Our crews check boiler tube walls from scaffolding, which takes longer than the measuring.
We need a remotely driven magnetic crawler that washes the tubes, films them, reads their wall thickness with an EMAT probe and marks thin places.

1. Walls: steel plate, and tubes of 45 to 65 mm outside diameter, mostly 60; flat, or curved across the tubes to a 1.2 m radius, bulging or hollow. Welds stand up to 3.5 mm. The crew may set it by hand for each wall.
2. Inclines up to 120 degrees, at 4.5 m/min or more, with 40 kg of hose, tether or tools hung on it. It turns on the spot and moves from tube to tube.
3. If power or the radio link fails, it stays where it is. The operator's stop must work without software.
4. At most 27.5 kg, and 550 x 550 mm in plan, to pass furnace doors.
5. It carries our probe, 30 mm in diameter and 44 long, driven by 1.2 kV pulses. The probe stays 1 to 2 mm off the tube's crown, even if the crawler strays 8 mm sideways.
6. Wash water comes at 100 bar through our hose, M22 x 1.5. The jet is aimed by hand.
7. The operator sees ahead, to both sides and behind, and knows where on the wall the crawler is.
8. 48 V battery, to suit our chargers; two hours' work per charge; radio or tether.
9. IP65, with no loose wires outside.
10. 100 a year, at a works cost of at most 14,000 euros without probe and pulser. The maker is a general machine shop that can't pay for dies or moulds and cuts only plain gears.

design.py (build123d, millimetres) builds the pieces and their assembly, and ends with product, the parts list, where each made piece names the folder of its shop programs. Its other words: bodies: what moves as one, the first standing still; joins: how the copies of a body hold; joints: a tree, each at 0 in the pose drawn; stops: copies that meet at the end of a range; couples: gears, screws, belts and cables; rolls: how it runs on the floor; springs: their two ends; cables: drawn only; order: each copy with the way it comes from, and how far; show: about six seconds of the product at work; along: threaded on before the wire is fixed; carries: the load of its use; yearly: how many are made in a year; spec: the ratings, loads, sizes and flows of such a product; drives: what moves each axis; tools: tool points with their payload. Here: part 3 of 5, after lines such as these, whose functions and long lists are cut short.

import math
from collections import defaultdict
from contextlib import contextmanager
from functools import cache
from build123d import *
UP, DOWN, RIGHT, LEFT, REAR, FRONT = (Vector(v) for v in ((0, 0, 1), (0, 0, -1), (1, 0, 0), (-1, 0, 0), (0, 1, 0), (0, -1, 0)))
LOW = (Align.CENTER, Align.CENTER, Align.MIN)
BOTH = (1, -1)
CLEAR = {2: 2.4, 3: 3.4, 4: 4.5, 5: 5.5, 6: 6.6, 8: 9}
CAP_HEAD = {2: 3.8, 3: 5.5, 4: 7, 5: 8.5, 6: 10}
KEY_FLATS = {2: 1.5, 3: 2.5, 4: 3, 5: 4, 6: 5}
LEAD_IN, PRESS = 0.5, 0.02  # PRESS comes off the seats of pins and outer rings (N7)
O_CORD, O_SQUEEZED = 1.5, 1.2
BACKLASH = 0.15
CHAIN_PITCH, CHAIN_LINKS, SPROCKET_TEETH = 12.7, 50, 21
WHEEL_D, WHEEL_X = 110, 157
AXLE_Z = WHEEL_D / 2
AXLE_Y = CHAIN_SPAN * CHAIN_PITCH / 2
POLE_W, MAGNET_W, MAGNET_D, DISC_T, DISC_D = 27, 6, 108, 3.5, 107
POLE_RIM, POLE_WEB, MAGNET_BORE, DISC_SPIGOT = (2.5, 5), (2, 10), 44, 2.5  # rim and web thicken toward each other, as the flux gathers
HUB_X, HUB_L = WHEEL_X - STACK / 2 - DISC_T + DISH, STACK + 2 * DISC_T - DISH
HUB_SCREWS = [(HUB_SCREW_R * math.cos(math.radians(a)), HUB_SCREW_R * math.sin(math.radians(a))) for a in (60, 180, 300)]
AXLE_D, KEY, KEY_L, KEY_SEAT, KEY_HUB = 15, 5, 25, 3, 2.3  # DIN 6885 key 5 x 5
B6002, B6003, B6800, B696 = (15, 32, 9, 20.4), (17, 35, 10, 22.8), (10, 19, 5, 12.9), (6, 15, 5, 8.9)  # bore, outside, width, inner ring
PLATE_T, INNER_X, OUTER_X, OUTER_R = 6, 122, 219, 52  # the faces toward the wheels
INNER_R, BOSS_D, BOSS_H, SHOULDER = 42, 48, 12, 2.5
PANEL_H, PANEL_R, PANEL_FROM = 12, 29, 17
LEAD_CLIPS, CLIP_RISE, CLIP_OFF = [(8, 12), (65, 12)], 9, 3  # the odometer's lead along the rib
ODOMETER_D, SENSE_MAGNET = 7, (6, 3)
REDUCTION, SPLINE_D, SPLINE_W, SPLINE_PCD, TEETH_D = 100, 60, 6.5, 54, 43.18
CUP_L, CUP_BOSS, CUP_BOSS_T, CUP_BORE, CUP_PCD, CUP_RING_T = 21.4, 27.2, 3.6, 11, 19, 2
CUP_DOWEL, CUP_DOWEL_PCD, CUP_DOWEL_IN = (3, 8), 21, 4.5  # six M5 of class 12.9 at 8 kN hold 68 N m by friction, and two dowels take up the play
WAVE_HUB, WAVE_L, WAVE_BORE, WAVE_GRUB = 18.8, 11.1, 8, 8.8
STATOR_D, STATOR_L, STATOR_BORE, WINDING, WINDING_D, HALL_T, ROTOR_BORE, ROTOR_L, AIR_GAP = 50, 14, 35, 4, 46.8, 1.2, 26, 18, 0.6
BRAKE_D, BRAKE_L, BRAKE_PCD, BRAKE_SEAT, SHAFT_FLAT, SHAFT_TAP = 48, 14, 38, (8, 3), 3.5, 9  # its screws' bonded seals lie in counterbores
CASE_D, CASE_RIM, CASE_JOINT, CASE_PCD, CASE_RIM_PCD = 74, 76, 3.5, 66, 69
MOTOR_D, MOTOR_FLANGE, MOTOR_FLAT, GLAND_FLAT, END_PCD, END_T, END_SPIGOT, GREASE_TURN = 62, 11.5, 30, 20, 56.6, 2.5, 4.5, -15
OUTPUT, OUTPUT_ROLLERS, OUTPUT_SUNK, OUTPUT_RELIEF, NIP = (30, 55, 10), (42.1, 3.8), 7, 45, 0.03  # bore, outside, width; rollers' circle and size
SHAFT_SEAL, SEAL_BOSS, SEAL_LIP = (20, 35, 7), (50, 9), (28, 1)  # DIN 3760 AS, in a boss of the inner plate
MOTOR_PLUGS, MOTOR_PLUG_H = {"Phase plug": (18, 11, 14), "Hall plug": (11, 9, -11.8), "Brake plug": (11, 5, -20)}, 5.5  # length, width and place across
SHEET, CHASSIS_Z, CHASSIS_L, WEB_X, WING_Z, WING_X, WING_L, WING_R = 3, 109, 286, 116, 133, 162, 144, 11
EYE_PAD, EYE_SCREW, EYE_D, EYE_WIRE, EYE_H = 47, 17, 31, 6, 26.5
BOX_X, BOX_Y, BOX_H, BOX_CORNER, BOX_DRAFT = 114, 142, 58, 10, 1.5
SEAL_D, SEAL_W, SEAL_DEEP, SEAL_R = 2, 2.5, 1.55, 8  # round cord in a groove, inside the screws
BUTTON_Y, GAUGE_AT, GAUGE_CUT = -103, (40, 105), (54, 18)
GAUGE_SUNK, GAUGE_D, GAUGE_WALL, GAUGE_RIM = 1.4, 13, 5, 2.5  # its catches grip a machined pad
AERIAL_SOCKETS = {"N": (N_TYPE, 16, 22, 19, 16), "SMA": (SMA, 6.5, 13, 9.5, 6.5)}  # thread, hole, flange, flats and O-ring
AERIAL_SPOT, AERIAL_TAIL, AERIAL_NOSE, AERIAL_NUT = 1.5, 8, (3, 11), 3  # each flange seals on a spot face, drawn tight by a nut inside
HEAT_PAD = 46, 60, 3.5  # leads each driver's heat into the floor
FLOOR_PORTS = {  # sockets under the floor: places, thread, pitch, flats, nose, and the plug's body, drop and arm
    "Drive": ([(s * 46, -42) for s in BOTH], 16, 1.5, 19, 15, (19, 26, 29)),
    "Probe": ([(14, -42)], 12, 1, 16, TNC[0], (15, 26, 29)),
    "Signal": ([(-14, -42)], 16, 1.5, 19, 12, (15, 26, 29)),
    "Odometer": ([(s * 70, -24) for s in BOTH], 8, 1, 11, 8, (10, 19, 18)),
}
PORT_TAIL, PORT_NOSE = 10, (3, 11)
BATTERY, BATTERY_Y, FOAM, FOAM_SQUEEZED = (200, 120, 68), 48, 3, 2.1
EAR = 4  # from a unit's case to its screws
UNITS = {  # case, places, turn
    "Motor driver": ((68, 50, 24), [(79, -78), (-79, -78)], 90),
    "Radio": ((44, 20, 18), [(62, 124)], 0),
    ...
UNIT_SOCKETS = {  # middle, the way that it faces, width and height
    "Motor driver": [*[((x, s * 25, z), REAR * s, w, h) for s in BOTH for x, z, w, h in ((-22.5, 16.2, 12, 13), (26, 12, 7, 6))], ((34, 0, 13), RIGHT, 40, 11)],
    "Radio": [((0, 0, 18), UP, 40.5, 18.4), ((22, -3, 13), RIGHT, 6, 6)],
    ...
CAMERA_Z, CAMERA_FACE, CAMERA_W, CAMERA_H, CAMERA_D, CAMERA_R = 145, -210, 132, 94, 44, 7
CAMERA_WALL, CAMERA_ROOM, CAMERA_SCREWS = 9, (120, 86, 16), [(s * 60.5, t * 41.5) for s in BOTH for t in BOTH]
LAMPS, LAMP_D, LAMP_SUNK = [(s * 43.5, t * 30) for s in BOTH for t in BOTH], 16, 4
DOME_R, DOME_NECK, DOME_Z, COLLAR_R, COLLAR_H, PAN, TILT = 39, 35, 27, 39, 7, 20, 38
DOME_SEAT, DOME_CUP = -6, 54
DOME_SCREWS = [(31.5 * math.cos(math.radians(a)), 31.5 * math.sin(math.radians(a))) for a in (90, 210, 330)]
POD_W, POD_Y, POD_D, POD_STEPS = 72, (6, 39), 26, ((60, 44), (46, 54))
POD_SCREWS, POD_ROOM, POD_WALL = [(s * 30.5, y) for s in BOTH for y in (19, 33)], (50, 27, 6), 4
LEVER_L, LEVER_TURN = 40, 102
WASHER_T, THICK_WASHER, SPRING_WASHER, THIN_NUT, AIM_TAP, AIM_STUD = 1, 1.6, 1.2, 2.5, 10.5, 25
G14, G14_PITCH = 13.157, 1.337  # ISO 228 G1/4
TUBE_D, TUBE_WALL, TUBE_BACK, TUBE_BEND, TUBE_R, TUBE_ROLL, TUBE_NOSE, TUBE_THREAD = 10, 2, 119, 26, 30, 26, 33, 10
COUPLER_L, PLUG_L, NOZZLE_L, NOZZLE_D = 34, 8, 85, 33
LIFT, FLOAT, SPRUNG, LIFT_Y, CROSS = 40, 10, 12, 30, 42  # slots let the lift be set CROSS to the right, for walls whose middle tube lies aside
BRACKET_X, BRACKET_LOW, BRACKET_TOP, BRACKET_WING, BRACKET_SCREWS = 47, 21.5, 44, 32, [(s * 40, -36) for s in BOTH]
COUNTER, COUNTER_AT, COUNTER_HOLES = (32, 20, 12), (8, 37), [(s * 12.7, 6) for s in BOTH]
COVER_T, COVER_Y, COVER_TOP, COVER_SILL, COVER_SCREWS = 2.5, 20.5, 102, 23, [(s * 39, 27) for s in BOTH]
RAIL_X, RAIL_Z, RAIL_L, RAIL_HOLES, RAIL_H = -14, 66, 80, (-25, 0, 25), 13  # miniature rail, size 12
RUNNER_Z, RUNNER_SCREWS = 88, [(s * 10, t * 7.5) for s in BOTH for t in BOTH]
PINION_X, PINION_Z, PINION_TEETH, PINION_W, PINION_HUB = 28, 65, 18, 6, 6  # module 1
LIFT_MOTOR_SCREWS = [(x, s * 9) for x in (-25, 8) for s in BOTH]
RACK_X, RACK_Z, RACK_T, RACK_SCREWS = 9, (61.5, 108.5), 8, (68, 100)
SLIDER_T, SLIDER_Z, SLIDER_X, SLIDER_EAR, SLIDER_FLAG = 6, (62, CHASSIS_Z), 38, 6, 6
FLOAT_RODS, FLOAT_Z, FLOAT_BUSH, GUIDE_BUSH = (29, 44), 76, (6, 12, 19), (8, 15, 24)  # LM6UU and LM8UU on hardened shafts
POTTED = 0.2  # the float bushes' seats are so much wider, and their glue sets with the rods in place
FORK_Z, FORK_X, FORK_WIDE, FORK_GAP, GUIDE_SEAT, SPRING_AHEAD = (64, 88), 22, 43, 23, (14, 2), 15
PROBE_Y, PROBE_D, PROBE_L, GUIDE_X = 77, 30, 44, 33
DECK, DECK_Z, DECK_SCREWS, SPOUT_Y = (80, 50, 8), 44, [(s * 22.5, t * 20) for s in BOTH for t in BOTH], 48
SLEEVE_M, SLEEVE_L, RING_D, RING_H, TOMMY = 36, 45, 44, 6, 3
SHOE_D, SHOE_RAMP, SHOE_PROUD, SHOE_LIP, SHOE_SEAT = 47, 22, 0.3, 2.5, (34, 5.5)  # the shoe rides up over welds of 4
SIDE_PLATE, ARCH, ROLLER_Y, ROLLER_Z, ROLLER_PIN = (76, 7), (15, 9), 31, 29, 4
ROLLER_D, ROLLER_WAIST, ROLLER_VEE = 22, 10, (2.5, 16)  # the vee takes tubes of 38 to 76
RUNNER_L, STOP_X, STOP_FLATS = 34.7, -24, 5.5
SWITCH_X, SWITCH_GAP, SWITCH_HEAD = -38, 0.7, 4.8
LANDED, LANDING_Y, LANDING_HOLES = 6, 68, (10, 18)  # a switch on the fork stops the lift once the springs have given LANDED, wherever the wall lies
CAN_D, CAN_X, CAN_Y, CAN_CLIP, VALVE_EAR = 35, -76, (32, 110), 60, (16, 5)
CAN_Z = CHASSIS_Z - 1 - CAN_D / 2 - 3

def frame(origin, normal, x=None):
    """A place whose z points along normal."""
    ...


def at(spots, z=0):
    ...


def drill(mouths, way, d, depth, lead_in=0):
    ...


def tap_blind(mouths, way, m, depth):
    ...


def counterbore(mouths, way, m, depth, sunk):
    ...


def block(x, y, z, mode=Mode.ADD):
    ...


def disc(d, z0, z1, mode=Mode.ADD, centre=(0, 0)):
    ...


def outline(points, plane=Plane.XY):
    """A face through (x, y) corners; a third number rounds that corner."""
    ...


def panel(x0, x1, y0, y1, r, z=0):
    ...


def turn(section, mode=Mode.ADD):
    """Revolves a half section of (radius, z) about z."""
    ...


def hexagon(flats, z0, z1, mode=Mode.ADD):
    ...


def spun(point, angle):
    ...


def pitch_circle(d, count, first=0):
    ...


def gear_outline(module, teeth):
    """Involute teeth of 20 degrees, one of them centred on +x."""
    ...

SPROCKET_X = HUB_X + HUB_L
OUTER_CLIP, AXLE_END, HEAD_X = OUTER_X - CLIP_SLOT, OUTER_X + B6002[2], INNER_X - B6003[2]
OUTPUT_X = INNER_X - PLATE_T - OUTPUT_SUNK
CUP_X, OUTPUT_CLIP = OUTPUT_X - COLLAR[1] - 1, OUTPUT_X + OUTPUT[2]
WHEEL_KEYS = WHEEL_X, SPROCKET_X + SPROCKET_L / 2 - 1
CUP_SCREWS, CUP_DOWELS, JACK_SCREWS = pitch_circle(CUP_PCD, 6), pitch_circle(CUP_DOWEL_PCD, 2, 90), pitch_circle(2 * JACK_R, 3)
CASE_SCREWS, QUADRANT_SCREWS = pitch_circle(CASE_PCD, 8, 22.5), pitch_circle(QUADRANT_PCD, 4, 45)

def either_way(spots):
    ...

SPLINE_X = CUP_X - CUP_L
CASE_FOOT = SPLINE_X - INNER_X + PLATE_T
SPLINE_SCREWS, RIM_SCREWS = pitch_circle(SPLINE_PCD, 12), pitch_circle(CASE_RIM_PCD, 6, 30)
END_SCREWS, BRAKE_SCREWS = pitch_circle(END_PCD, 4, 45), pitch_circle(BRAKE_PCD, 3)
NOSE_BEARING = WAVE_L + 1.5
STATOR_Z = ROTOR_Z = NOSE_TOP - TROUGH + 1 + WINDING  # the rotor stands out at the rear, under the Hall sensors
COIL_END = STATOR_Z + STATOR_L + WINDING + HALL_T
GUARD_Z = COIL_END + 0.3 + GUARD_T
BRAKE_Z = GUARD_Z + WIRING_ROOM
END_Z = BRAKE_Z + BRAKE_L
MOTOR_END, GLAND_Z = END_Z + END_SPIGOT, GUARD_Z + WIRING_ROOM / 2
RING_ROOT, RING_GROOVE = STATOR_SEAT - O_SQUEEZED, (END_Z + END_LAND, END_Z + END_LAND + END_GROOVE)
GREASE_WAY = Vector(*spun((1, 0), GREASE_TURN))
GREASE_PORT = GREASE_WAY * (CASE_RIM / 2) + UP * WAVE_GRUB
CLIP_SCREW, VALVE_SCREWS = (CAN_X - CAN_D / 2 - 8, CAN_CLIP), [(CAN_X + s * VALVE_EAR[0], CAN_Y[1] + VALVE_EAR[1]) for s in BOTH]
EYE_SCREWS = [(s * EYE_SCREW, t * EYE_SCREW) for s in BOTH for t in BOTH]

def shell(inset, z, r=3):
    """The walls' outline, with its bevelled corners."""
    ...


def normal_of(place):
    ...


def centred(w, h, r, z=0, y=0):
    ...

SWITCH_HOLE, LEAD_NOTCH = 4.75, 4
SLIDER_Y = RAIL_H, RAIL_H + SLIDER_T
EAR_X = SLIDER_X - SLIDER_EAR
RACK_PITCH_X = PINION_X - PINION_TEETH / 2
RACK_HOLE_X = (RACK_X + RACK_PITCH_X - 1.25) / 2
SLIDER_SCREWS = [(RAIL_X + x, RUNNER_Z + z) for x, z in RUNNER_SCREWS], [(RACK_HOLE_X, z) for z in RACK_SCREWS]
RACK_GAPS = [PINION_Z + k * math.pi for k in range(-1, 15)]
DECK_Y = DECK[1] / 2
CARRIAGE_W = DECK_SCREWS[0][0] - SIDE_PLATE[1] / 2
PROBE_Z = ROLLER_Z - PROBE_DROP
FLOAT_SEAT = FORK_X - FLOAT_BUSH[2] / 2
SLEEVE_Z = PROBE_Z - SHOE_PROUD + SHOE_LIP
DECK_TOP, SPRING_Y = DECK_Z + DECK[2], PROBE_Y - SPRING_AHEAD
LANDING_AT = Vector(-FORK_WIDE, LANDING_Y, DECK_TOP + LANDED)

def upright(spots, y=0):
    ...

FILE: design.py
@cache
def make_lift_cover():
    """Keeps the splash from the wall off rail, rack and pinion."""
    inside, floor = BRACKET_X + 0.3, BRACKET_LOW - COVER_T - 0.3
    with BuildPart() as cover:
        block((-inside - COVER_T, inside + COVER_T), (-SHEET - COVER_T, COVER_Y + COVER_T), (floor, COVER_TOP))
        block((-inside, inside), (-SHEET, COVER_Y), (floor + COVER_T, COVER_TOP), Mode.SUBTRACT)
        block((-inside, inside), (COVER_Y, COVER_Y + COVER_T), (COVER_SILL, COVER_TOP), Mode.SUBTRACT)
        block((-inside, inside), (-SHEET - COVER_T, -SHEET), (COVER_SCREWS[0][1] + 5, COVER_TOP), Mode.SUBTRACT)
        block((8 - COVER_SCREWS[0][0], COVER_SCREWS[0][0] - 8), (-SHEET - COVER_T, -SHEET), (floor, COVER_TOP), Mode.SUBTRACT)
        drill(upright(COVER_SCREWS, -SHEET), FRONT, CLEAR[3], COVER_T)
        drill(at(either_way([(BRACKET_X - 4, COVER_Y - 3)]), floor), UP, 4, COVER_T)  # drains
    return cover.part


@cache
def make_slider():
    with BuildPart() as slider:
        block((-SLIDER_X - SLIDER_FLAG, SLIDER_X), SLIDER_Y, SLIDER_Z)
        for s in BOTH:
            block((s * EAR_X, s * SLIDER_X), (SLIDER_Y[1], FLOAT_RODS[1] + 6), (FLOAT_Z - 7, FLOAT_Z + 7))
            drill([(s * SLIDER_X, y, FLOAT_Z) for y in FLOAT_RODS], LEFT * s, FLOAT_BUSH[0] + 0.1, SLIDER_EAR, LEAD_IN)
        counterbore(upright(SLIDER_SCREWS[0] + SLIDER_SCREWS[1], SLIDER_Y[1]), FRONT, 3, SLIDER_T, 3)
    return slider.part


@cache
def make_rack():
    """Module 1; x = 0 is the pitch line."""
    slope = math.tan(math.radians(20))
    half = lambda x: math.pi / 4 + BACKLASH / 2 + x * slope
    with BuildPart() as rack:
        block((RACK_X - RACK_PITCH_X, 1), (0, RACK_T), RACK_Z)
        extrude([outline([(-1.25, z - half(-1.25)), (1.1, z - half(1.1)), (1.1, z + half(1.1)), (-1.25, z + half(-1.25))], Plane.XZ) for z in RACK_GAPS], RACK_T, dir=REAR, mode=Mode.SUBTRACT)
        drill(upright([(RACK_HOLE_X - RACK_PITCH_X, z) for z in RACK_SCREWS]), REAR, 3, RACK_T)
    return rack.part


PINION_SECTION = [(3.01, 0), (6.6, 0), (7, 0.4), (7, PINION_HUB - 1), (PINION_TEETH / 2 + 1, PINION_HUB - 1), (PINION_TEETH / 2 + 1, PINION_HUB - 1 + PINION_W), (3.01, PINION_HUB - 1 + PINION_W)]
PINION_GRUB = 2.6


@cache
def make_pinion():
    with BuildPart() as pinion:
        turn(PINION_SECTION)
        disc(PINION_TEETH + 4, PINION_HUB - 1, PINION_HUB - 1 + PINION_W, Mode.SUBTRACT)
        extrude(Pos(0, 0, PINION_HUB - 1) * gear_outline(1, PINION_TEETH), PINION_W, dir=UP)
        drill([(0, 0, 0)], UP, 2 * PINION_SECTION[0][0], PINION_HUB + PINION_W)
        drill([(0, 0, PINION_GRUB)], RIGHT, 3, 8)
    return pinion.part


@cache
def make_fork():
    """Floats sideways on three ball bushes, so that the rollers can find the tube's crown; the carriage runs in two more in its prongs."""
    root, tip = FLOAT_RODS[1] + 11, PROBE_Y + GUIDE_BUSH[1] / 2 + 3
    half = [(FORK_X, SLIDER_Y[1] + 1), (FORK_X, root, 4.5), (FORK_WIDE, root, 4), (FORK_WIDE, tip, 4), (FORK_GAP, tip, 4), (FORK_GAP, PROBE_Y - 12, 8), (FORK_GAP - 11, PROBE_Y - FORK_GAP, 8)]
    with BuildPart() as fork:
        extrude(outline([*half, *[(-x, *rest) for x, *rest in half[::-1]]], Plane.XY.offset(FORK_Z[0])), FORK_Z[1] - FORK_Z[0])
        drill([(FORK_X, y, FLOAT_Z) for y in FLOAT_RODS], LEFT, FLOAT_BUSH[1] + POTTED, 2 * FORK_X)
        drill(at(either_way([(GUIDE_X, PROBE_Y)]), FORK_Z[1]), DOWN, GUIDE_BUSH[1] + 0.05, GUIDE_BUSH[2], LEAD_IN)
        drill(at(either_way([(GUIDE_X, SPRING_Y)]), FORK_Z[0]), UP, 9, GUIDE_SEAT[0])
        tap_blind([LANDING_AT + UP * z for z in LANDING_HOLES], RIGHT, 2, 4.8)
    return fork.part


@cache
def make_carriage_plate():
    """The guide rods are tightened in their clearance holes once they stand in their bushes."""
    side, tail = DECK[0] / 2, SPOUT_Y + 7
    half = [(side, -DECK_Y, 4), (side, DECK_Y, 4), (7, DECK_Y, 7), (7, tail, 6)]
    with BuildPart() as deck:
        extrude(outline([*half, *[(-x, *rest) for x, *rest in half[::-1]]]), DECK[2])
        drill([(0, 0, 0)], UP, SLEEVE_M, DECK[2])  # M36 x 1.5
        drill([(0, SPOUT_Y, 0)], UP, 6, DECK[2])
        drill(at(either_way([(GUIDE_X, 0)])), UP, CLEAR[4], DECK[2])
        drill(at(either_way([(GUIDE_X, -SPRING_AHEAD)]), DECK[2]), DOWN, 9, GUIDE_SEAT[1])
        counterbore(at(DECK_SCREWS, DECK[2]), DOWN, 3, DECK[2], 3.2)
    return deck.part


@cache
def make_carriage_cheek():
    """x along the robot, y up from the rollers' axes; arched over the wear shoe."""
    top = DECK_Z - ROLLER_Z
    half = [(ARCH[0], ARCH[1], 5.2), (ARCH[0], -5, 2), (SIDE_PLATE[0] / 2, -5, 5), (SIDE_PLATE[0] / 2, 6, 4), (DECK_Y, top)]
    with BuildPart() as cheek:
        extrude(outline([*half, *[(-x, *rest) for x, *rest in half[::-1]]], Plane.XY.offset(-SIDE_PLATE[1] / 2)), SIDE_PLATE[1])
        drill(at(either_way([(ROLLER_Y, 0)]), -SIDE_PLATE[1] / 2), UP, ROLLER_PIN - PRESS, SIDE_PLATE[1])
        tap_blind([(s * DECK_SCREWS[0][1], top, 0) for s in BOTH], FRONT, 3, 8.5)
    return cheek.part


ROLLER_HALF = CARRIAGE_W - 0.3
ROLLER_SIDE = [(ROLLER_WAIST / 2, ROLLER_VEE[0]), (ROLLER_D / 2, ROLLER_VEE[1]), (ROLLER_D / 2, ROLLER_HALF), (ROLLER_PIN / 2 + 0.05, ROLLER_HALF)]
ROLLER_SECTION = [*[(r, -z) for r, z in ROLLER_SIDE[::-1]], *ROLLER_SIDE]
SLEEVE_SECTION = [(PROBE_D / 2 + 0.35, 0), (SHOE_SEAT[0] / 2 - 0.4, 0), (SHOE_SEAT[0] / 2, 0.4), (SHOE_SEAT[0] / 2, SHOE_SEAT[1]), (SLEEVE_M / 2, SHOE_SEAT[1] + 1), (SLEEVE_M / 2, SLEEVE_L - 1.1),
                  (SLEEVE_M / 2 - 1.1, SLEEVE_L), (8, SLEEVE_L), (8, PROBE_Z + PROBE_L - SLEEVE_Z), (PROBE_D / 2 + 0.05, PROBE_Z + PROBE_L - SLEEVE_Z), (PROBE_D / 2 + 0.05, 0.3)]
SHOE_SOLE = PROBE_D / 2 + 1
SHOE_SECTION = [(PROBE_D / 2 + 0.1, -SHOE_LIP), (SHOE_SOLE, -SHOE_LIP), (SHOE_D / 2, (SHOE_D / 2 - SHOE_SOLE) * math.tan(math.radians(SHOE_RAMP)) - SHOE_LIP), (SHOE_D / 2, SHOE_SEAT[1] - 1),
                (SHOE_D / 2 - 0.5, SHOE_SEAT[1] - 0.5), (SHOE_SEAT[0] / 2 + 0.05, SHOE_SEAT[1] - 0.5), (SHOE_SEAT[0] / 2 + 0.05, 0), (PROBE_D / 2 + 0.1, 0)]
RING_SECTION = [(SLEEVE_M / 2, 0), (RING_D / 2 - 0.5, 0), (RING_D / 2, 0.5), (RING_D / 2, RING_H - 0.5), (RING_D / 2 - 0.5, RING_H), (SLEEVE_M / 2, RING_H)]


@cache
def make_roller():
    with BuildPart() as roller:
        turn(ROLLER_SECTION)
    return roller.part


@cache
def make_probe_sleeve():
    with BuildPart() as sleeve:
        turn(SLEEVE_SECTION)
    return sleeve.part


@cache
def make_wear_shoe():
    """Its knurled rim turns the sleeve."""
    with BuildPart() as shoe:
        turn(SHOE_SECTION)
    return shoe.part


TOMMY_HOLES = [(Vector(x, y, RING_H / 2), Vector(-x, -y, 0).normalized()) for x, y in pitch_circle(RING_D, 6, 30)]


@cache
def make_lock_ring():
    """A pin from behind turns it."""
    with BuildPart() as ring:
        turn(RING_SECTION)
        for mouth, way in TOMMY_HOLES:
            drill([mouth], way, TOMMY, 6)
    return ring.part


# Bought parts, to their outer sizes

@cache
def make_screw(kind, m, length):
    d = m / 2
    shank = [(0, -length), (d - 0.12 * m, -length), (d, 0.12 * m - length)]
    with BuildPart() as screw:
        if kind == "Cap screw":
            turn([*shank, (d, 0), (CAP_HEAD[m] / 2, 0), (CAP_HEAD[m] / 2, 0.9 * m), (0.45 * CAP_HEAD[m], m), (0, m)])
            hexagon(KEY_FLATS[m], 0.45 * m, m, Mode.SUBTRACT)
        elif kind == "Button screw":
            turn([*shank, (d, 0), (0.95 * m, 0), (0.95 * m, 0.1 * m), (0.72 * m, 0.41 * m, 0.8 * m), (0.4 * m, 0.55 * m), (0, 0.55 * m)])
            hexagon(0.62 * m, 0.22 * m, m, Mode.SUBTRACT)
        elif kind == "Pan screw":
            turn([*shank, (d, 0), (0.95 * m, 0), (0.95 * m, 0.55 * m, 0.3 * m), (0.5 * m, 0.74 * m), (0, 0.74 * m)])
            for x, y in ((0.48, 0.1), (0.1, 0.48)):
                block((-x * m, x * m), (-y * m, y * m), (0.3 * m, m), Mode.SUBTRACT)
        elif kind == "Countersunk screw":
            turn([*shank, (d, -0.62 * m), (1.12 * m, 0), (0, 0)])
            hexagon(0.62 * m, -0.44 * m, 0, Mode.SUBTRACT)
        elif kind == "Hex screw":
            turn([*shank, (d, 0), (0, 0)])
            hexagon(CAP_HEAD[m], 0, 2 * m / 3)
        else:
            turn([*shank, (d, 0), (0, 0)])
            hexagon(m / 2, -m / 2, 0, Mode.SUBTRACT)
    return screw.part

@cache
def make_nut(m, flats, height):
    with BuildPart() as nut:
        hexagon(flats, 0, height)
        turn([(0, 0), (flats / 2, 0), (0.6 * flats, 0.1 * flats), (0.6 * flats, height - 0.1 * flats), (flats / 2, height), (0, height)], Mode.INTERSECT)
        disc(m, 0, height, Mode.SUBTRACT)
    return nut.part


@cache
def make_ring(bore, outside, height):
    with BuildPart() as ring:
        disc(outside, 0, height)
        disc(bore, 0, height, Mode.SUBTRACT)
    return ring.part


def make_magnet_ring():
    return make_ring(MAGNET_BORE, MAGNET_D, MAGNET_W)


FLOAT_SPRING, GUIDE_SPRING = (0.7, 11, FLOAT + FLOAT_SEAT), (0.7, 8.4, SPRUNG + sum(GUIDE_SEAT))  # wire, outside, fitted length


def make_float_spring():
    wire, outside, length = FLOAT_SPRING
    return make_ring(outside - 2 * wire, outside, length)


def make_guide_spring():
    wire, outside, length = GUIDE_SPRING
    return make_ring(outside - 2 * wire, outside, length)


def make_friction_washer():
    return make_ring(CLEAR[5], 14, WASHER_T)


@cache
def make_pin(d, length):
    with BuildPart() as pin:
        disc(d, 0, length)
        chamfer(pin.edges().filter_by(GeomType.CIRCLE), 0.1 * d)
    return pin.part


@cache
def make_inner_ring(size):
    return make_ring(size[0], size[3], size[2])


@cache
def make_outer_ring(size):
    _, outside, width, land = size
    with BuildPart() as ring:
        turn([(land / 2 + 0.05, 0.3), (outside / 2 - 2, 0.3), (outside / 2 - 2, 0), (outside / 2, 0), (outside / 2, width), (outside / 2 - 2, width), (outside / 2 - 2, width - 0.3), (land / 2 + 0.05, width - 0.3)])
    return ring.part


ROLLER_R, ROLLER_REACH, OUTPUT_MID = OUTPUT_ROLLERS[0] / 2, OUTPUT_ROLLERS[1] / math.sqrt(2), OUTPUT[2] / 2


def make_output_outer_ring():
    """The vee is the rollers' track."""
    land, rim = ROLLER_R + 0.25, OUTPUT[1] / 2
    half = [(land, OUTPUT_MID - ROLLER_REACH), (land, 0), (rim - 0.5, 0), (rim, 0.5)]
    return make_stepped(((land + ROLLER_REACH, OUTPUT_MID), *half, *((r, OUTPUT[2] - z) for r, z in half[::-1])))


def make_output_inner_ring():
    land, bore = ROLLER_R - 0.25, OUTPUT[0] / 2
    half = [(ROLLER_R, OUTPUT_MID - ROLLER_REACH), (land, OUTPUT_MID - ROLLER_REACH), (land, 0), (bore + 0.5, 0), (bore, 0.5)]
    return make_stepped(((ROLLER_R + ROLLER_REACH, OUTPUT_MID), *half, *((r, OUTPUT[2] - z) for r, z in half[::-1])))


def make_shaft_seal():
    """Its back and dust lip lie at z = 0, its sprung lip toward the grease."""
    r, rim, width = SHAFT_SEAL[0] / 2, SHAFT_SEAL[1] / 2, SHAFT_SEAL[2]
    lips = [(2.5, 2), (2, 3), (2.8, 4.5), (2.5, 6.6), (1.6, 6.6), (-0.2, 5), (1.4, 2), (1.4, 1.3), (-0.1, 0.7), (-0.1, 0.3), (1.5, 0)]
    return make_stepped(((rim - 0.5, 0), (rim, 0.7), (rim, width - 0.7), (rim - 0.5, width), (rim - 2, width), (rim - 2, 2), *((r + a, z) for a, z in lips)))


@cache
def make_circlip(groove, wide, lug, t=1):
    with BuildPart() as clip:
        disc(groove + 1.6 * wide, 0, t, centre=(0, 0.2 * wide))
        block((-1.4 * lug, 1.4 * lug), (-groove, -0.3 * groove), (0, t))
        disc(groove + 2 * lug, 0, t, Mode.INTERSECT)
        disc(groove, 0, t, Mode.SUBTRACT)
        block((-0.42 * lug, 0.42 * lug), (-groove, 0), (0, t), Mode.SUBTRACT)
    return clip.part


@cache
def make_key(width, length):
    """Lies along z, on x = 0."""
    with BuildPart() as key:
        with BuildSketch(Plane.YZ):
            SlotOverall(length, width, rotation=90)
        extrude(amount=width)
    return key.part


@cache
def make_o_ring(bore):
    with BuildPart() as ring:
        Torus((bore + O_CORD) / 2, O_CORD / 2)
    return ring.part


@cache
def make_lid_seal():
    with BuildPart() as seal:
        with BuildSketch(Plane.XZ):
            with Locations((BOX_X, 0)):
                Circle(SEAL_D / 2)
        sweep(path=shell(0, 0, SEAL_R).outer_wire())
    return seal.part


@cache
def make_stepped(section):
    with BuildPart() as piece:
        turn(section)
    return piece.part


def steps(*rows, bore=0):
    """A half section from rows of (diameter, from, to)."""
    return ((bore / 2, rows[0][1]), *((d / 2, z) for d, a, b in rows for z in (a, b)), (bore / 2, rows[-1][2]))


def make_ball_bush(size):
    bore, rim, length = size[0] / 2 + 0.02, size[1] / 2, size[2]
    end = [(rim, 3.85), (rim - 0.25, 3.85), (rim - 0.25, 2.75), (rim, 2.75), (rim, 0.25), (rim - 0.25, 0), (rim - 1.2, 0), (rim - 1.2, 0.35), (bore, 0.35)]
    return make_stepped((*end[::-1], *((r, length - z) for r, z in end)))


GUIDE_L = FORK_Z[1] - DECK_TOP


@cache
def make_guide_rod():
    with BuildPart() as rod:
        add(make_pin(GUIDE_BUSH[0], GUIDE_L))
        for z, way in ((0, UP), (GUIDE_L, DOWN)):
            drill([(0, 0, z)], way, 4, 10)
    return rod.part


def make_grommet(hole, bore, length):
    return make_stepped(steps((hole + 0.3, -length, 0), (hole + 3, 0, 1), bore=bore))


@cache
def make_post(m, flats, height, stud):
    with BuildPart() as post:
        hexagon(flats, 0, height)
        disc(m, -stud, 0)
        disc(m, height - min(2 * m, height - 1), height, Mode.SUBTRACT)
    return post.part


@cache
def make_circular_spline():
    with BuildPart() as spline:
        add(make_ring(TEETH_D + 0.1, SPLINE_D, SPLINE_W))
        chamfer(spline.edges().filter_by(GeomType.CIRCLE).group_by(SortBy.RADIUS)[-1], 0.6)
        drill(at(SPLINE_SCREWS), UP, 3.5, SPLINE_W)
    return spline.part


@cache
def make_flexspline():
    r, low, boss = TEETH_D / 2 - 0.15, -CUP_L, CUP_BOSS / 2
    with BuildPart() as cup:
        turn([(CUP_BORE / 2, low), (boss, low), (boss, low + 0.3), (r - 0.3, low + 0.3, 2), (r - 0.3, -0.5), (r, 0), (r, SPLINE_W), (r - 0.8, SPLINE_W), (r - 0.8, low + 0.8, 1.5), (boss, low + 0.8),
              (boss, low + CUP_BOSS_T), (CUP_BORE / 2, low + CUP_BOSS_T)])
        drill(at(CUP_SCREWS, low), UP, CLEAR[5], CUP_BOSS_T)
        drill(at(CUP_DOWELS, low), UP, CUP_DOWEL[0], CUP_BOSS_T)
    return cup.part


@cache
def make_wave_generator():
    with BuildPart() as plug:
        turn(steps((TEETH_D - 2.1, 0, SPLINE_W - 0.3), (WAVE_HUB, SPLINE_W - 0.3, WAVE_L), bore=WAVE_BORE))
        drill([(0, 0, WAVE_GRUB)], RIGHT, 3, WAVE_HUB / 2)
    return plug.part


def make_motor_stator():
    return make_stepped(steps((STATOR_D, STATOR_Z, STATOR_Z + STATOR_L), bore=STATOR_BORE))


def make_motor_windings():
    """Both ends of the coils, the rear one with its Hall board."""
    with BuildPart() as windings:
        for z0, z1 in ((STATOR_Z - WINDING, STATOR_Z), (STATOR_Z + STATOR_L, COIL_END)):
            turn(steps((WINDING_D, z0, z1), bore=STATOR_BORE + 2.6))
    return windings.part


def make_motor_rotor():
    return make_stepped(steps((STATOR_BORE - 2 * AIR_GAP, ROTOR_Z, ROTOR_Z + ROTOR_L), bore=ROTOR_BORE))


@cache
def make_brake_body():
    with BuildPart() as body:
        turn(steps((BRAKE_D, BRAKE_Z, END_Z), bore=12))
        disc(BRAKE_D - 6, BRAKE_Z + 1.5, BRAKE_Z + 4.6, Mode.SUBTRACT)
        drill(at(BRAKE_SCREWS, END_Z), DOWN, 3, 6)
    return body.part


@cache
def make_brake_disc():
    with BuildPart() as plate:
        disc(BRAKE_D - 8, BRAKE_Z + 1.55, BRAKE_Z + 4.55)
        disc(WAVE_BORE + 0.04, BRAKE_Z, END_Z, Mode.SUBTRACT)
        block((SHAFT_FLAT + 0.03, WAVE_BORE), (-3, 3), (BRAKE_Z + 1.55, BRAKE_Z + 4.55))
    return plate.part


@cache
def make_motor_plug(name):
    """Both halves, mated; its leads leave along x."""
    length, width, _ = MOTOR_PLUGS[name]
    with BuildPart() as plug:
        Box(length, width, MOTOR_PLUG_H, align=LOW)
        block((-0.15, 0.15), (-width, width), (MOTOR_PLUG_H - 0.5, MOTOR_PLUG_H), Mode.SUBTRACT)
    return plug.part


def make_odometer():
    """Its flange shuts the bore over the axle's end, and the lead leaves the flange's rim."""
    return make_stepped(steps((B6002[1] - 2 * SHOULDER - 0.1, 1, PANEL_H - B6002[2]), (ODOMETER_D, PANEL_H - B6002[2], 9)))


@cache
def make_lead_clip():
    """Its screw lies on z, and the lead along x."""
    with BuildPart() as clip:
        block((-4, 4), (-4, CLIP_RISE), (0, 1))
        with Locations(frame((0, CLIP_RISE, CLIP_OFF), RIGHT)):
            Cylinder(CLIP_OFF, 8)
            Cylinder(1.25, 8, mode=Mode.SUBTRACT)
        drill([(0, 0, 0)], UP, CLEAR[3], 1)
    return clip.part


@cache
def make_lamp():
    with BuildPart() as lamp:
        turn(steps((LAMP_D + 3, -CAMERA_WALL - 7, -CAMERA_WALL), (LAMP_D - 0.1, -CAMERA_WALL, -LAMP_SUNK)))
        turn([(0, -LAMP_SUNK - 1.5), (4.5, -LAMP_SUNK - 1.5), (7, -LAMP_SUNK), (0, -LAMP_SUNK)], Mode.SUBTRACT)
        disc(7, -LAMP_SUNK - 1.5, -LAMP_SUNK - 0.7)
    return lamp.part


DOME_FLOOR, BALL_R, BALL_HALF = -CAMERA_WALL - 3, DOME_R - 3, 15


@cache
def make_dome_base():
    with BuildPart() as base:
        turn(steps((DOME_CUP, -CAMERA_D + 10, DOME_SEAT), (2 * DOME_NECK, DOME_SEAT, -4), (2 * DOME_NECK - 2.1, -4, -2), (2 * DOME_NECK, -2, 0)))
        turn(steps((16.1, DOME_FLOOR - 14, DOME_FLOOR - 10), (10.1, DOME_FLOOR - 10, DOME_FLOOR), (DOME_CUP - 3, DOME_FLOOR, 0)), Mode.SUBTRACT)
        drill(at(DOME_SCREWS, DOME_SEAT), UP, 3, -DOME_SEAT)
    return base.part


def ball_on_neck(r, neck, z0, mode=Mode.ADD):
    rim = DOME_Z - math.sqrt(r * r - neck * neck)
    side = [Edge.make_three_point_arc((neck, 0, rim), (r, 0, DOME_Z), (0, 0, DOME_Z + r)), *Wire.make_polygon([(0, 0, DOME_Z + r), (0, 0, z0), (neck, 0, z0), (neck, 0, rim)], close=False).edges()]
    revolve(Face(Wire(side)), Axis.Z, mode=mode)


@cache
def make_dome_bubble():
    with BuildPart() as bubble:
        ball_on_neck(DOME_R, DOME_NECK, 0)
        ball_on_neck(DOME_R - 1.5, DOME_NECK - 1.5, 0, Mode.SUBTRACT)
    return bubble.part


@cache
def make_pan_head():
    with BuildPart() as head:
        ball_on_neck(BALL_R + 0.5, DOME_CUP / 2 - 2.5, DOME_FLOOR + 0.1)
        block((-DOME_R, DOME_R), (-BALL_HALF - 0.2, BALL_HALF + 0.2), (DOME_Z - BALL_R - 0.4, DOME_Z + DOME_R), Mode.SUBTRACT)
        turn(steps((16, DOME_FLOOR - 13.9, DOME_FLOOR - 10.1), (10, DOME_FLOOR - 10.1, DOME_FLOOR + 0.1)))
        drill([(0, -BALL_HALF - 7, DOME_Z)], REAR, 8.1, 2 * BALL_HALF + 14)
    return head.part


@cache
def make_lens_ball():
    with BuildPart() as ball:
        Sphere(BALL_R)
        block((-DOME_R, DOME_R), (-BALL_HALF, BALL_HALF), (-DOME_R, DOME_R), Mode.INTERSECT)
        Cylinder(4, 2 * BALL_HALF + 12, rotation=(90, 0, 0))
        turn([(0, 31.5), (2.5, 31.2), (4.5, 30.5), (4.5, 29), (7.5, 31), (7.5, 33), (10, 33), (10, 30), (12, 30), (13, BALL_R), (0, BALL_R)], Mode.SUBTRACT)
    return ball.part


def make_side_camera():
    seat = POD_D - POD_WALL
    return make_stepped(((0, seat - 13), (11, seat - 13), (11, seat), (7, seat), (7, POD_D + 0.5), (5.5, POD_D + 0.5), (4, POD_D + 2, 3), (0, POD_D + 2)))


@cache
def make_fitting(m, inside, flats, collar, nose, out, bore=0):
    """A part that screws into a wall at z = 0: thread, hexagon and nose."""
    with BuildPart() as fitting:
        disc(m, -inside, 0)
        hexagon(flats, 0, collar)
        turn([(0, collar), (nose / 2, collar), (nose / 2, out - 0.5), (nose / 2 - 0.5, out), (0, out)])
        if bore:
            disc(bore, -inside, out, Mode.SUBTRACT)
    return fitting.part


@cache
def make_aerial_socket(kind):
    """The groove in its flange takes the O-ring."""
    (d, _), _, seat, flats, ring = AERIAL_SOCKETS[kind]
    floor = O_SQUEEZED - AERIAL_SPOT
    with BuildPart() as socket:
        turn([(0, -AERIAL_TAIL), (d / 2, -AERIAL_TAIL), (d / 2, floor), (ring / 2 + 2, floor), (ring / 2 + 2, -AERIAL_SPOT), (seat / 2, -AERIAL_SPOT), (seat / 2, floor + 1), (d / 2, floor + 1),
              (d / 2, AERIAL_NOSE[1] - 0.5), (d / 2 - 0.5, AERIAL_NOSE[1]), (0, AERIAL_NOSE[1])])
        hexagon(flats, floor + 1, AERIAL_NOSE[0])
    return socket.part


@cache
def make_aerial_nut(kind):
    (d, _), _, _, flats, _ = AERIAL_SOCKETS[kind]
    with BuildPart() as nut:
        hexagon(flats, 0, AERIAL_NUT)
        disc(d, 0, AERIAL_NUT, Mode.SUBTRACT)
    return nut.part


def make_port(name):
    _, m, _, flats, nose, _ = FLOOR_PORTS[name]
    return make_fitting(m, PORT_TAIL, flats, PORT_NOSE[0], nose, PORT_NOSE[1])


@cache
def make_plug(name):
    """Angled and keyed: its nut screws on along z, and the cable leaves along x."""
    nose, (d, drop, arm) = FLOOR_PORTS[name][4:]
    with BuildPart() as plug:
        turn([(nose / 2, PORT_NOSE[0] + 1), (d / 2, PORT_NOSE[0] + 1), (d / 2, drop + 0.45 * d, 0.2 * d), (0, drop + 0.45 * d), (0, PORT_NOSE[1]), (nose / 2, PORT_NOSE[1])])
        with Locations(frame((0, 0, drop), RIGHT)):
            Cone(0.38 * d, 0.28 * d, arm, align=LOW)
    return plug.part


@cache
def make_lid_button():
    with BuildPart() as button:
        turn([(0, -24), (6.5, -24), (6.5, -12), (8, -12), (8, 0), (9, 0), (9, 0.8), (8, 1.8), (6.3, 1.8), (6.3, 0.6), (5.7, 0.6), (5.7, 1.6), (0, 1.6)])
    return button.part


@cache
def make_gauge():
    w, h = GAUGE_CUT
    with BuildPart() as gauge:
        extrude(centred(w - 0.2, h - 0.2, 2.5, -GAUGE_D), GAUGE_D - GAUGE_SUNK)
        extrude(centred(w + 2 * GAUGE_RIM - 0.2, h + 2 * GAUGE_RIM - 0.2, 2.5, -GAUGE_SUNK), GAUGE_SUNK + 0.2)
        extrude(panel(-w / 2 + 16, w / 2 - 3, -h / 2 + 3, h / 2 - 3, 1, 0), 1, mode=Mode.SUBTRACT)
        disc(10, 0, 0.7, centre=(7 - w / 2, 0))
        for s in BOTH:  # a sprung catch at each end
            block((s * (w / 2 - 2.5), s * w / 2), (-5, 5), (-GAUGE_D + 2, -GAUGE_SUNK), Mode.SUBTRACT)
            catch = [(w / 2 - 1.1, 2 - GAUGE_D), (w / 2 - 0.1, 2 - GAUGE_D), (w / 2 + 0.5, -GAUGE_WALL - 0.5), (w / 2 + 0.5, -GAUGE_WALL), (w / 2 - 1.1, -GAUGE_WALL)]
            extrude(outline([(s * x, z) for x, z in catch], Plane.XZ), 4, both=True)
    return gauge.part


@cache
def make_antenna(m, nut, reach, root, tip, height):
    """A whip on an elbow: its nut screws on along z, the whip rises along y."""
    with BuildPart() as antenna:
        turn([(m / 2, 3), (nut / 2, 3), (nut / 2, 13), (root / 2 - 0.4, 15), (root / 2 - 0.4, reach), (0, reach), (0, 11), (m / 2, 11)])
        whip = [(0, -root / 2), (root / 2, -root / 2, root / 3), (root / 2, 0.1 * height), (0.42 * root, 0.42 * height), (0.56 * tip, 0.7 * height), (tip / 2, height, tip / 2.2), (0, height)]
        revolve(outline(whip, Plane.XY.offset(reach)), Axis((0, 0, reach), REAR))
    return antenna.part


@cache
def make_eye_pad():
    with BuildPart() as pad:
        extrude(centred(EYE_PAD, EYE_PAD, 4), 3)
        turn([(0, 3), (10, 3), (8.5, 7, 4), (4.5, 8.5), (4.5, 13), (0, 13)])
        with Locations(frame((0, 0, EYE_H), FRONT)):
            Torus((EYE_D - EYE_WIRE) / 2, EYE_WIRE / 2)
        drill(at(EYE_SCREWS), UP, CLEAR[5], 3)
    return pad.part


@cache
def make_hose_eye():
    with BuildPart() as eye:
        turn([(0, -12), (2.5, -12), (2.5, 0), (5, 0), (5, 2), (2, 4), (0, 4)])
        with Locations(frame((0, 0, 13), RIGHT)):
            Torus(9.5, 2)
    return eye.part


LEVER_STUD, LEVER_COLLAR, LEVER_HUB = 35, 12, 22


@cache
def make_lever():
    top = LEVER_COLLAR + LEVER_HUB
    with BuildPart() as lever:
        turn([(0, -LEVER_STUD), (2.5, -LEVER_STUD), (2.5, 0), (3.8, 0), (3.8, LEVER_COLLAR), (6, LEVER_COLLAR), (7, LEVER_COLLAR + 3), (6.5, top, 1), (3.5, top), (3.5, top - 2), (0, top - 2)])
        extrude(outline([(4.5, top - 10), (LEVER_L, top + 4), (LEVER_L - 1, top + 9), (13, top + 3, 6), (4.5, top - 1.5)], Plane.XZ), 4.5, both=True)
        fillet([e for e in lever.edges() if e.center().X > LEVER_L - 1 and abs(e.center().Y) > 4], 3.5)
        disc(6.2, top - 2, top + 0.4)  # the screw that keeps the handle on its ratchet
        hexagon(KEY_FLATS[3], top - 1.6, top + 1, Mode.SUBTRACT)
    return lever.part


@cache
def make_coupler():
    """Quarter-inch quick coupler; z runs toward the nozzle."""
    with BuildPart() as socket:
        turn([(0, 0), (8, 0), (8, 15), (11.7, 15, 0.6), (11.7, 19), (10.7, 19), (10.7, COUPLER_L - 4), (11.7, COUPLER_L - 4), (11.7, COUPLER_L, 0.6), (0, COUPLER_L)])
        hexagon(19, 0, 9)
        for z in (15, COUPLER_L - 4):  # the sleeve's two knurled bands
            with Locations((0, 0, z + 2)):
                with PolarLocations(11.7, 30):
                    Box(0.7, 0.7, 4, rotation=(0, 0, 45), mode=Mode.SUBTRACT)
        turn(steps((G14, 0, TUBE_THREAD + 1), (6, TUBE_THREAD + 1, 17), (11.5, 17, COUPLER_L)), Mode.SUBTRACT)
    return socket.part


@cache
def make_coupler_plug():
    with BuildPart() as plug:
        turn(steps((11.4, 17, COUPLER_L + 2), (G14, COUPLER_L + 2, COUPLER_L + PLUG_L + 9)))
        hexagon(14, COUPLER_L + 2, COUPLER_L + PLUG_L)
        disc(6, 0, COUPLER_L + PLUG_L + 9, Mode.SUBTRACT)
    return plug.part


@cache
def make_nozzle():
    r, n = NOZZLE_D / 2, NOZZLE_L
    with BuildPart() as nozzle:
        turn([(G14 / 2, 0), (r - 4, 0), (r - 3, 2.5), (r - 0.5, 3, 1), (r - 0.5, 6), (r - 1.2, 6), (r - 1.2, 7), (r, 7), (r, 30, 60), (r - 1.5, 54), (r - 2.5, 55), (r - 2.5, 58), (r + 0.8, 58, 0.8), (r + 0.8, 60.5, 0.8), (r - 3, 60.5),
              (r - 5.5, 73), (r - 7, 73), (r - 7, 75), (r - 5.5, 75), (r - 5.5, n), (r - 8.5, n), (3, n - 9), (0.6, n - 9), (0.6, n - 13), (9, 40), (9, 12), (G14 / 2, 10)])
        for k in range(4):
            with Locations(Rot(0, 0, 90 * k + 33)):
                block((r - 1.3, r + 1), (-4, 4), (12, 47), Mode.SUBTRACT)
            with Locations(Rot(0, 0, 90 * k + 20)):
                block((r - 9, r), (-1.5, 1.5), (n - 4, n), Mode.SUBTRACT)
        for angle in (-20, 160):  # the rear cap's catches show in windows of the shell
            with Locations(Rot(0, 0, angle)):
                block((r - 2, r + 1), (-3, 3), (13, 20), Mode.SUBTRACT)
                block((r - 2, r + 0.3), (-1.2, 1.2), (13, 18.5))
    return nozzle.part


@cache
def make_unit(name):
    """A cased electronic unit with an ear at each end and a collar round each keyed socket."""
    length, width, height = UNITS[name][0]
    with BuildPart() as unit:
        extrude(centred(length, width, 2), height)
        extrude(centred(length + 4 * EAR - 1, min(width, 24), 3), 2)
        drill(at(either_way([(length / 2 + EAR, 0)])), UP, CLEAR[3], 2)
        if width > 40:
            for k in range(-3, 4):
                block((-length / 2, length / 2), (6 * k - 1.5, 6 * k + 1.5), (height - 4, height), Mode.SUBTRACT)
        for middle, way, w, h in UNIT_SOCKETS[name]:
            with Locations(frame(middle, way)):
                Box(w + 1.2, h + 1.2, 1, align=LOW)
                Box(w, h, 1, align=LOW, mode=Mode.SUBTRACT)
    return unit.part


@cache
def make_heat_pad():
    with BuildPart() as pad:
        Box(*HEAT_PAD, align=LOW)
    return pad.part


@cache
def make_battery():
    with BuildPart() as pack:
        Box(*BATTERY, align=LOW)
        fillet(pack.edges().filter_by(Axis.Z), 8)
    return pack.part


@cache
def make_rail():
    """Lies along y; its foot is z = 0."""
    with BuildPart() as rail:
        Box(12, RAIL_L, 8, align=LOW)
        for s in BOTH:
            block((s * 5, s * 6), (-RAIL_L, RAIL_L), (4.5, 6.5), Mode.SUBTRACT)
        drill([(0, y, 0) for y in RAIL_HOLES], UP, 3.5, 8)
        drill([(0, y, 8) for y in RAIL_HOLES], DOWN, 6, 4.5)
    return rail.part


@cache
def make_runner():
    with BuildPart() as runner:
        block((-13.5, 13.5), (-RUNNER_L / 2, RUNNER_L / 2), (3, RAIL_H))
        block((-6.05, 6.05), (-18, 18), (3, 8.05), Mode.SUBTRACT)
        for s in BOTH:
            block((s * 5.05, s * 6.05), (-RUNNER_L / 2, RUNNER_L / 2), (4.55, 6.45))
        drill(at(RUNNER_SCREWS, RAIL_H), DOWN, 3, 3.5)
    return runner.part


@cache
def make_lift_motor():
    with BuildPart() as motor:
        extrude(panel(-31.5, 14.5, -16, 16, 3, -25), 25)
        disc(10, 0, 0.8)
        with Locations(frame((-31.5, 0, -12.5), LEFT)):
            Cylinder(12.2, 31, align=LOW)
            Cylinder(4.9, 33.4, align=LOW)
        disc(6.1, -24, 1, Mode.SUBTRACT)
        disc(20.2, -16.1, -8.9, Mode.SUBTRACT)
        drill(at(LIFT_MOTOR_SCREWS), DOWN, 3, 5)
    return motor.part


@cache
def make_lift_shaft():
    with BuildPart() as shaft:
        turn(steps((6, -23.5, -16), (20, -16, -9), (6, -9, 14)))
        block((2.5, 4), (-3, 3), (3, 14), Mode.SUBTRACT)
    return shaft.part


@cache
def make_end_switch():
    """Senses the slider's plate without touching it."""
    with BuildPart() as switch:
        Box(16, 8, 4, align=LOW)
        Box(SWITCH_HEAD, SWITCH_HEAD, RAIL_H - SWITCH_GAP, align=LOW)
        drill([(s * SWITCH_HOLE, 0, 0) for s in BOTH], UP, CLEAR[2], 4)
    return switch.part


@cache
def make_landing_switch():
    """Hangs from the fork's side; its head, at the origin, senses the edge of the carriage plate."""
    with BuildPart() as switch:
        block((-4, 4), (-3, LANDING_HOLES[1] + 4), (0, 4))
        Box(SWITCH_HEAD, SWITCH_HEAD, FORK_WIDE - DECK[0] / 2 - SWITCH_GAP, align=(Align.CENTER, Align.CENTER, Align.MAX))
        drill([(0, y, 0) for y in LANDING_HOLES], UP, CLEAR[2], 4)
    return switch.part


@cache
def make_tube_counter():
    """Lies on the bracket's front, and looks down at the wall."""
    with BuildPart() as sensor:
        extrude(centred(*COUNTER[:2], 1.5), COUNTER[2])
        drill(at(COUNTER_HOLES), UP, CLEAR[3], COUNTER[2])
        drill([(0, -COUNTER[1] / 2, COUNTER[2] / 2)], REAR, 9, 0.5)
    return sensor.part


def make_probe():
    return make_stepped(steps((PROBE_D, 0, PROBE_L), (7, PROBE_L, PROBE_L + 9)))


CAN_L, VALVE_L, VALVE_W = CAN_Y[1] - CAN_Y[0], 24, 22


def make_paint_can():
    return make_stepped(((0, 0), (CAN_D / 2, 0, 2), (CAN_D / 2, CAN_L - 7, 5), (7, CAN_L), (5, CAN_L), (5, CAN_L + 6), (0, CAN_L + 6)))


@cache
def make_marker_valve():
    """The can screws in along z; its foot is on the chassis above, and a hose leads on to the spout."""
    top = CHASSIS_Z - CAN_Z
    with BuildPart() as valve:
        extrude(panel(-VALVE_W / 2, VALVE_W / 2, -13, top, 2), VALVE_L)
        block((-VALVE_EAR[0] - 5, VALVE_EAR[0] + 5), (top - 3, top), (0, 2 * VALVE_EAR[1]))
        drill([(s * VALVE_EAR[0], top, VALVE_EAR[1]) for s in BOTH], FRONT, CLEAR[4], 3)
        disc(10, 0, 6, Mode.SUBTRACT)
    return valve.part


@cache
def make_can_clip():
    """An open pipe clip: the can lies along z and pulls out downward, the foot is on the chassis above."""
    top, r = CHASSIS_Z - CAN_Z, CAN_D / 2
    with BuildPart() as clip:
        disc(CAN_D + 4, -6, 6)
        block((-4, r + 13), (top - 3, top), (-6, 6))
        disc(CAN_D, -6, 6, Mode.SUBTRACT)
        extrude(outline([(0, 0), *(spun((0, -CAN_D), s * 55) for s in BOTH)], Plane.XY.offset(-6)), 12, dir=UP, mode=Mode.SUBTRACT)
        drill([(CAN_X - CLIP_SCREW[0], top, 0)], FRONT, CLEAR[4], 3)
    return clip.part


# Where every copy lies, which body carries it and when it goes in

PLACES, BODIES, JOINS, STEPS, BODY = defaultdict(list), defaultdict(list), [], [[]], ["frame"]
SIDES = {1: "right", -1: "left"}
SCREW_STANDARDS, SCREWS = {"Cap screw": "ISO4762", "Black cap screw": "ISO4762", "Class 12.9 cap screw": "ISO4762", "Button screw": "ISO7380", "Pan screw": "ISO7045", "Countersunk screw": "ISO10642", "Set screw": "ISO4026", "Hex screw": "ISO4017"}, {}
N = {}  # the copies and places that joints and cables refer to


def xyz(v):
    return [round(c, 4) for c in Vector(v)]


def lay(name, *places, body=None):
    copies = [f"{name}-{len(PLACES[name]) + k + 1}" for k in range(len(places))]
    PLACES[name] += places
    BODIES[body or BODY[-1]] += copies
    return copies


def step(copies, way=None, travel=30, **how):
    STEPS[-1].append({"put": copies, **({"from": xyz(way), "travel": travel} if way else {}), **how})


def fit(name, place, way=None, travel=30, body=None, joins=(), **how):
    copy, = lay(name, place, body=body)
    step([copy], way, travel, **how)
    JOINS.extend([copy, other, kind] for other, kind in joins)
    return copy


def fit_all(name, places, way, travel=30, joins=(), **how):
    copies = lay(name, *places)
    step(copies, way, travel, **how)
    JOINS.extend([copy, other, kind] for copy in copies for other, kind in joins)
    return copies


def screws(kind, m, length, base, spots, z, facing=UP, travel=None, **how):
    """Screws at spots of a piece, their heads on its level z."""
    name = f"{kind} M{m}x{length}"
    SCREWS[name] = f"{SCREW_STANDARDS[kind]} M{m}x{length}"
    places = [base * frame((x, y, z), facing) for x, y in spots]
    return fit_all(name, places, normal_of(places[0]), travel or length + 2, **how)


def bearing(code, place, way, seat, body, travel=30):
    outer, inner = lay(f"Bearing {code} outer ring", place) + lay(f"Bearing {code} inner ring", place, body=body)
    step([outer, inner], way, travel)
    JOINS.extend([[outer, seat, "press"]] if seat else [])
    return outer, inner


@contextmanager
def group(name, way=None, travel=100, **how):
    STEPS.append([])
    yield
    inside = STEPS.pop()
    STEPS[-1].append({"group": name, "steps": inside})
    step(["@" + name], way, travel, **how)


@contextmanager
def moving(body):
    BODY.append(body)
    yield
    BODY.pop()


def across(side, x, y=0, z=AXLE_Z, out=1):
    """A place whose z points outward (or inward) along the axles, with y up."""
    return frame((side * x, y, z), RIGHT * side * out, REAR * side * out)


def along(side, x, y, z):
    """A place whose x points outward, with y up."""
    return frame((side * x, y, z), FRONT * side, RIGHT * side)


def up(z):
    return Pos(0, 0, z)


FLIP = Rot(180, 0, 0)


def axle_place(side, end):
    """The chain's rollers set its angle."""
    return across(side, 0, end * AXLE_Y) * Rot(0, 0, 90 - (180 / SPROCKET_TEETH if side * end > 0 else 0))


def wheel_set(side, end, name):
    """Wheel and sprocket on their axle."""
    out, shaft = RIGHT * side, axle_place(side, end)
    hub = shaft * up(HUB_X)
    with moving(name):
        if end > 0:
            fit("Spacer", shaft * up(INNER_X), out, 110)
        fit_all("Key", [shaft * Pos(AXLE_D / 2 - KEY_SEAT, 0, z) for z in WHEEL_KEYS], Plane(shaft).x_dir)
        with group(name, out, 110):  # the magnet goes first on the bare hub; each pole ring is let down on it, and the discs go on once the jacking screws are out
            core = fit("Wheel hub", hub)
            magnet = fit("Magnet ring", shaft * up(WHEEL_X - MAGNET_W / 2), out, 45, joins=[(core, "glue")])
            first = fit("Pole ring", shaft * up(WHEEL_X - MAGNET_W / 2) * FLIP, -out, 40, joins=[(magnet, "glue")])
            second = fit("Pole ring", shaft * up(WHEEL_X + MAGNET_W / 2), out, 40, joins=[(magnet, "glue")])
            fit("Dished disc", hub, -out, joins=[(first, "glue")])
            screws("Countersunk screw", 4, 12, hub, HUB_SCREWS, 0, DOWN)
            fit("Wheel disc", hub * up(HUB_L) * FLIP, out, joins=[(second, "glue")])
            screws("Countersunk screw", 4, 12, hub, HUB_SCREWS, HUB_L)
        sprocket = fit("Sprocket", shaft * up(SPROCKET_X), out, 45)
        fit("Circlip 15", shaft * up(OUTER_CLIP + 0.1), out)
    N[name].update(sprocket=sprocket, tyre=[first, second])


def drive_places(side):
    """Those of the gear case and of the flexspline's cup."""
    return across(side, SPLINE_X, -AXLE_Y, out=-1) * Rot(0, 0, 90 + 90 * side), axle_place(side, -1) * up(SPLINE_X) * FLIP


def drive_axle(side, plate):
    word, inward, axis = SIDES[side], LEFT * side, axle_place(side, -1)
    (drive, cup), wheel = drive_places(side), f"{word} front wheel"
    fit("Shaft seal", across(side, INNER_X + SEAL_BOSS[1] - SEAL_LIP[1], -AXLE_Y, out=-1), inward, joins=[(plate, "press")])
    fit("Shim 45", drive * up(CASE_FOOT + OUTPUT_SUNK - OUTPUT[2]), inward)
    fit("O-ring 55", drive * up(CASE_FOOT - O_SQUEEZED / 2), inward)
    with group(f"{word} gear case", inward, 130):
        gear_case = fit("Gear case", drive)
        with group(f"{word} front axle", -inward):
            axle_copy = fit("Front axle", axis, body=wheel)
            with moving(wheel):
                fit_all("Cup dowel", [cup * Pos(x, y, -CUP_L - CUP_DOWEL_IN) for x, y in CUP_DOWELS], inward, joins=[(axle_copy, "press")])
            _, ring = bearing("RB3010", across(side, OUTPUT_X, -AXLE_Y), -inward, gear_case, wheel, 130)
            fit("Circlip 30", axis * up(OUTPUT_CLIP + 0.05), -inward, 120, body=wheel)
    screws("Countersunk screw", 4, 12, across(side, INNER_X, -AXLE_Y), CASE_SCREWS, 0)
    JOINS.append([ring, axle_copy, "press"])
    N[wheel] = {"axle": axle_copy}

def wheel_drive(side):
    """It goes in after the outer plate, whose bearings are pressed on with an anvil under the front axle's flange."""
    word, inward = SIDES[side], LEFT * side
    drive, cup = drive_places(side)
    turning, rotor = drive * Rot(0, 0, GREASE_TURN), f"{word} rotor"
    with moving(f"{word} front wheel"):
        flexspline = fit("Flexspline", cup, inward, 40)
        fit("Cup ring", cup * up(CUP_BOSS_T - CUP_L), inward)
        screws("Class 12.9 cap screw", 5, 14, cup, CUP_SCREWS, CUP_BOSS_T - CUP_L + CUP_RING_T, travel=35)
    fit("Circular spline", drive, inward)
    screws("Cap screw", 3, 12, drive, SPLINE_SCREWS, SPLINE_W)
    fit("O-ring 60", drive * up(CASE_JOINT - O_SQUEEZED / 2), inward)
    with group(f"{word} motor", inward):
        case = fit("Motor case", drive)
        _, nose_ring = bearing("6800", drive * up(NOSE_BEARING), inward, case, rotor, 60)
        stator, windings = lay("Motor stator", drive) + lay("Motor windings", drive)
        step([stator, windings], inward, 50)
        with moving(rotor):
            with group(f"{word} rotor", inward, 70):
                shaft = fit("Motor shaft", turning)
                magnets = fit("Motor rotor", turning, inward, 50, joins=[(shaft, "glue")])
            wave = fit("Wave generator", turning, -inward)
            fit("Wide washer M4", turning * FLIP, -inward)
            screws("Button screw", 4, 8, turning, [(0, 0)], -WASHER_T, DOWN)
            screws("Set screw", 3, 4, turning * up(WAVE_GRUB) * Rot(0, 90, 0), [(0, 0)], SHAFT_FLAT + 4, travel=40)
        screws("Set screw", 4, 6, drive * frame(GREASE_PORT, GREASE_WAY, UP), [(0, 0)], -0.5)
        fit("Lead guard", drive, inward, 45, joins=[(case, "glue")])
        fit("Motor gland", drive * frame((MOTOR_FLAT, 0, GLAND_Z), RIGHT), REAR)
        for name, (_, _, y) in MOTOR_PLUGS.items():
            fit(name, drive * Pos(0, y, GUARD_Z), inward)
        with group(f"{word} end shield", inward):  # the brake's leads are long enough to be plugged in before it goes on
            fit("End shield", drive)
            _, tail_ring = bearing("696", drive * up(END_Z), -inward, None, rotor)
            step(lay("Brake body", drive) + lay("Brake disc", turning, body=rotor), -inward)
            fit_all("Sealing washer M3", [drive * Pos(x, y, MOTOR_END + END_T - BRAKE_SEAT[1]) for x, y in BRAKE_SCREWS], inward)
            screws("Button screw", 3, 10, drive, BRAKE_SCREWS, MOTOR_END + END_T - BRAKE_SEAT[1] + WASHER_T)
            fit("O-ring 47.5", drive * up(sum(RING_GROOVE) / 2), -inward)
        screws("Button screw", 3, 10, drive, END_SCREWS, MOTOR_END + END_T)
    screws("Cap screw", 3, 20, drive, RIM_SCREWS, CASE_JOINT + MOTOR_FLANGE, travel=75)
    JOINS.extend([[stator, case, "glue"], [nose_ring, shaft, "press"], [tail_ring, shaft, "glue"]])
    N[word].update(motor=[stator, magnets], reducer=[wave, flexspline], drive=drive)
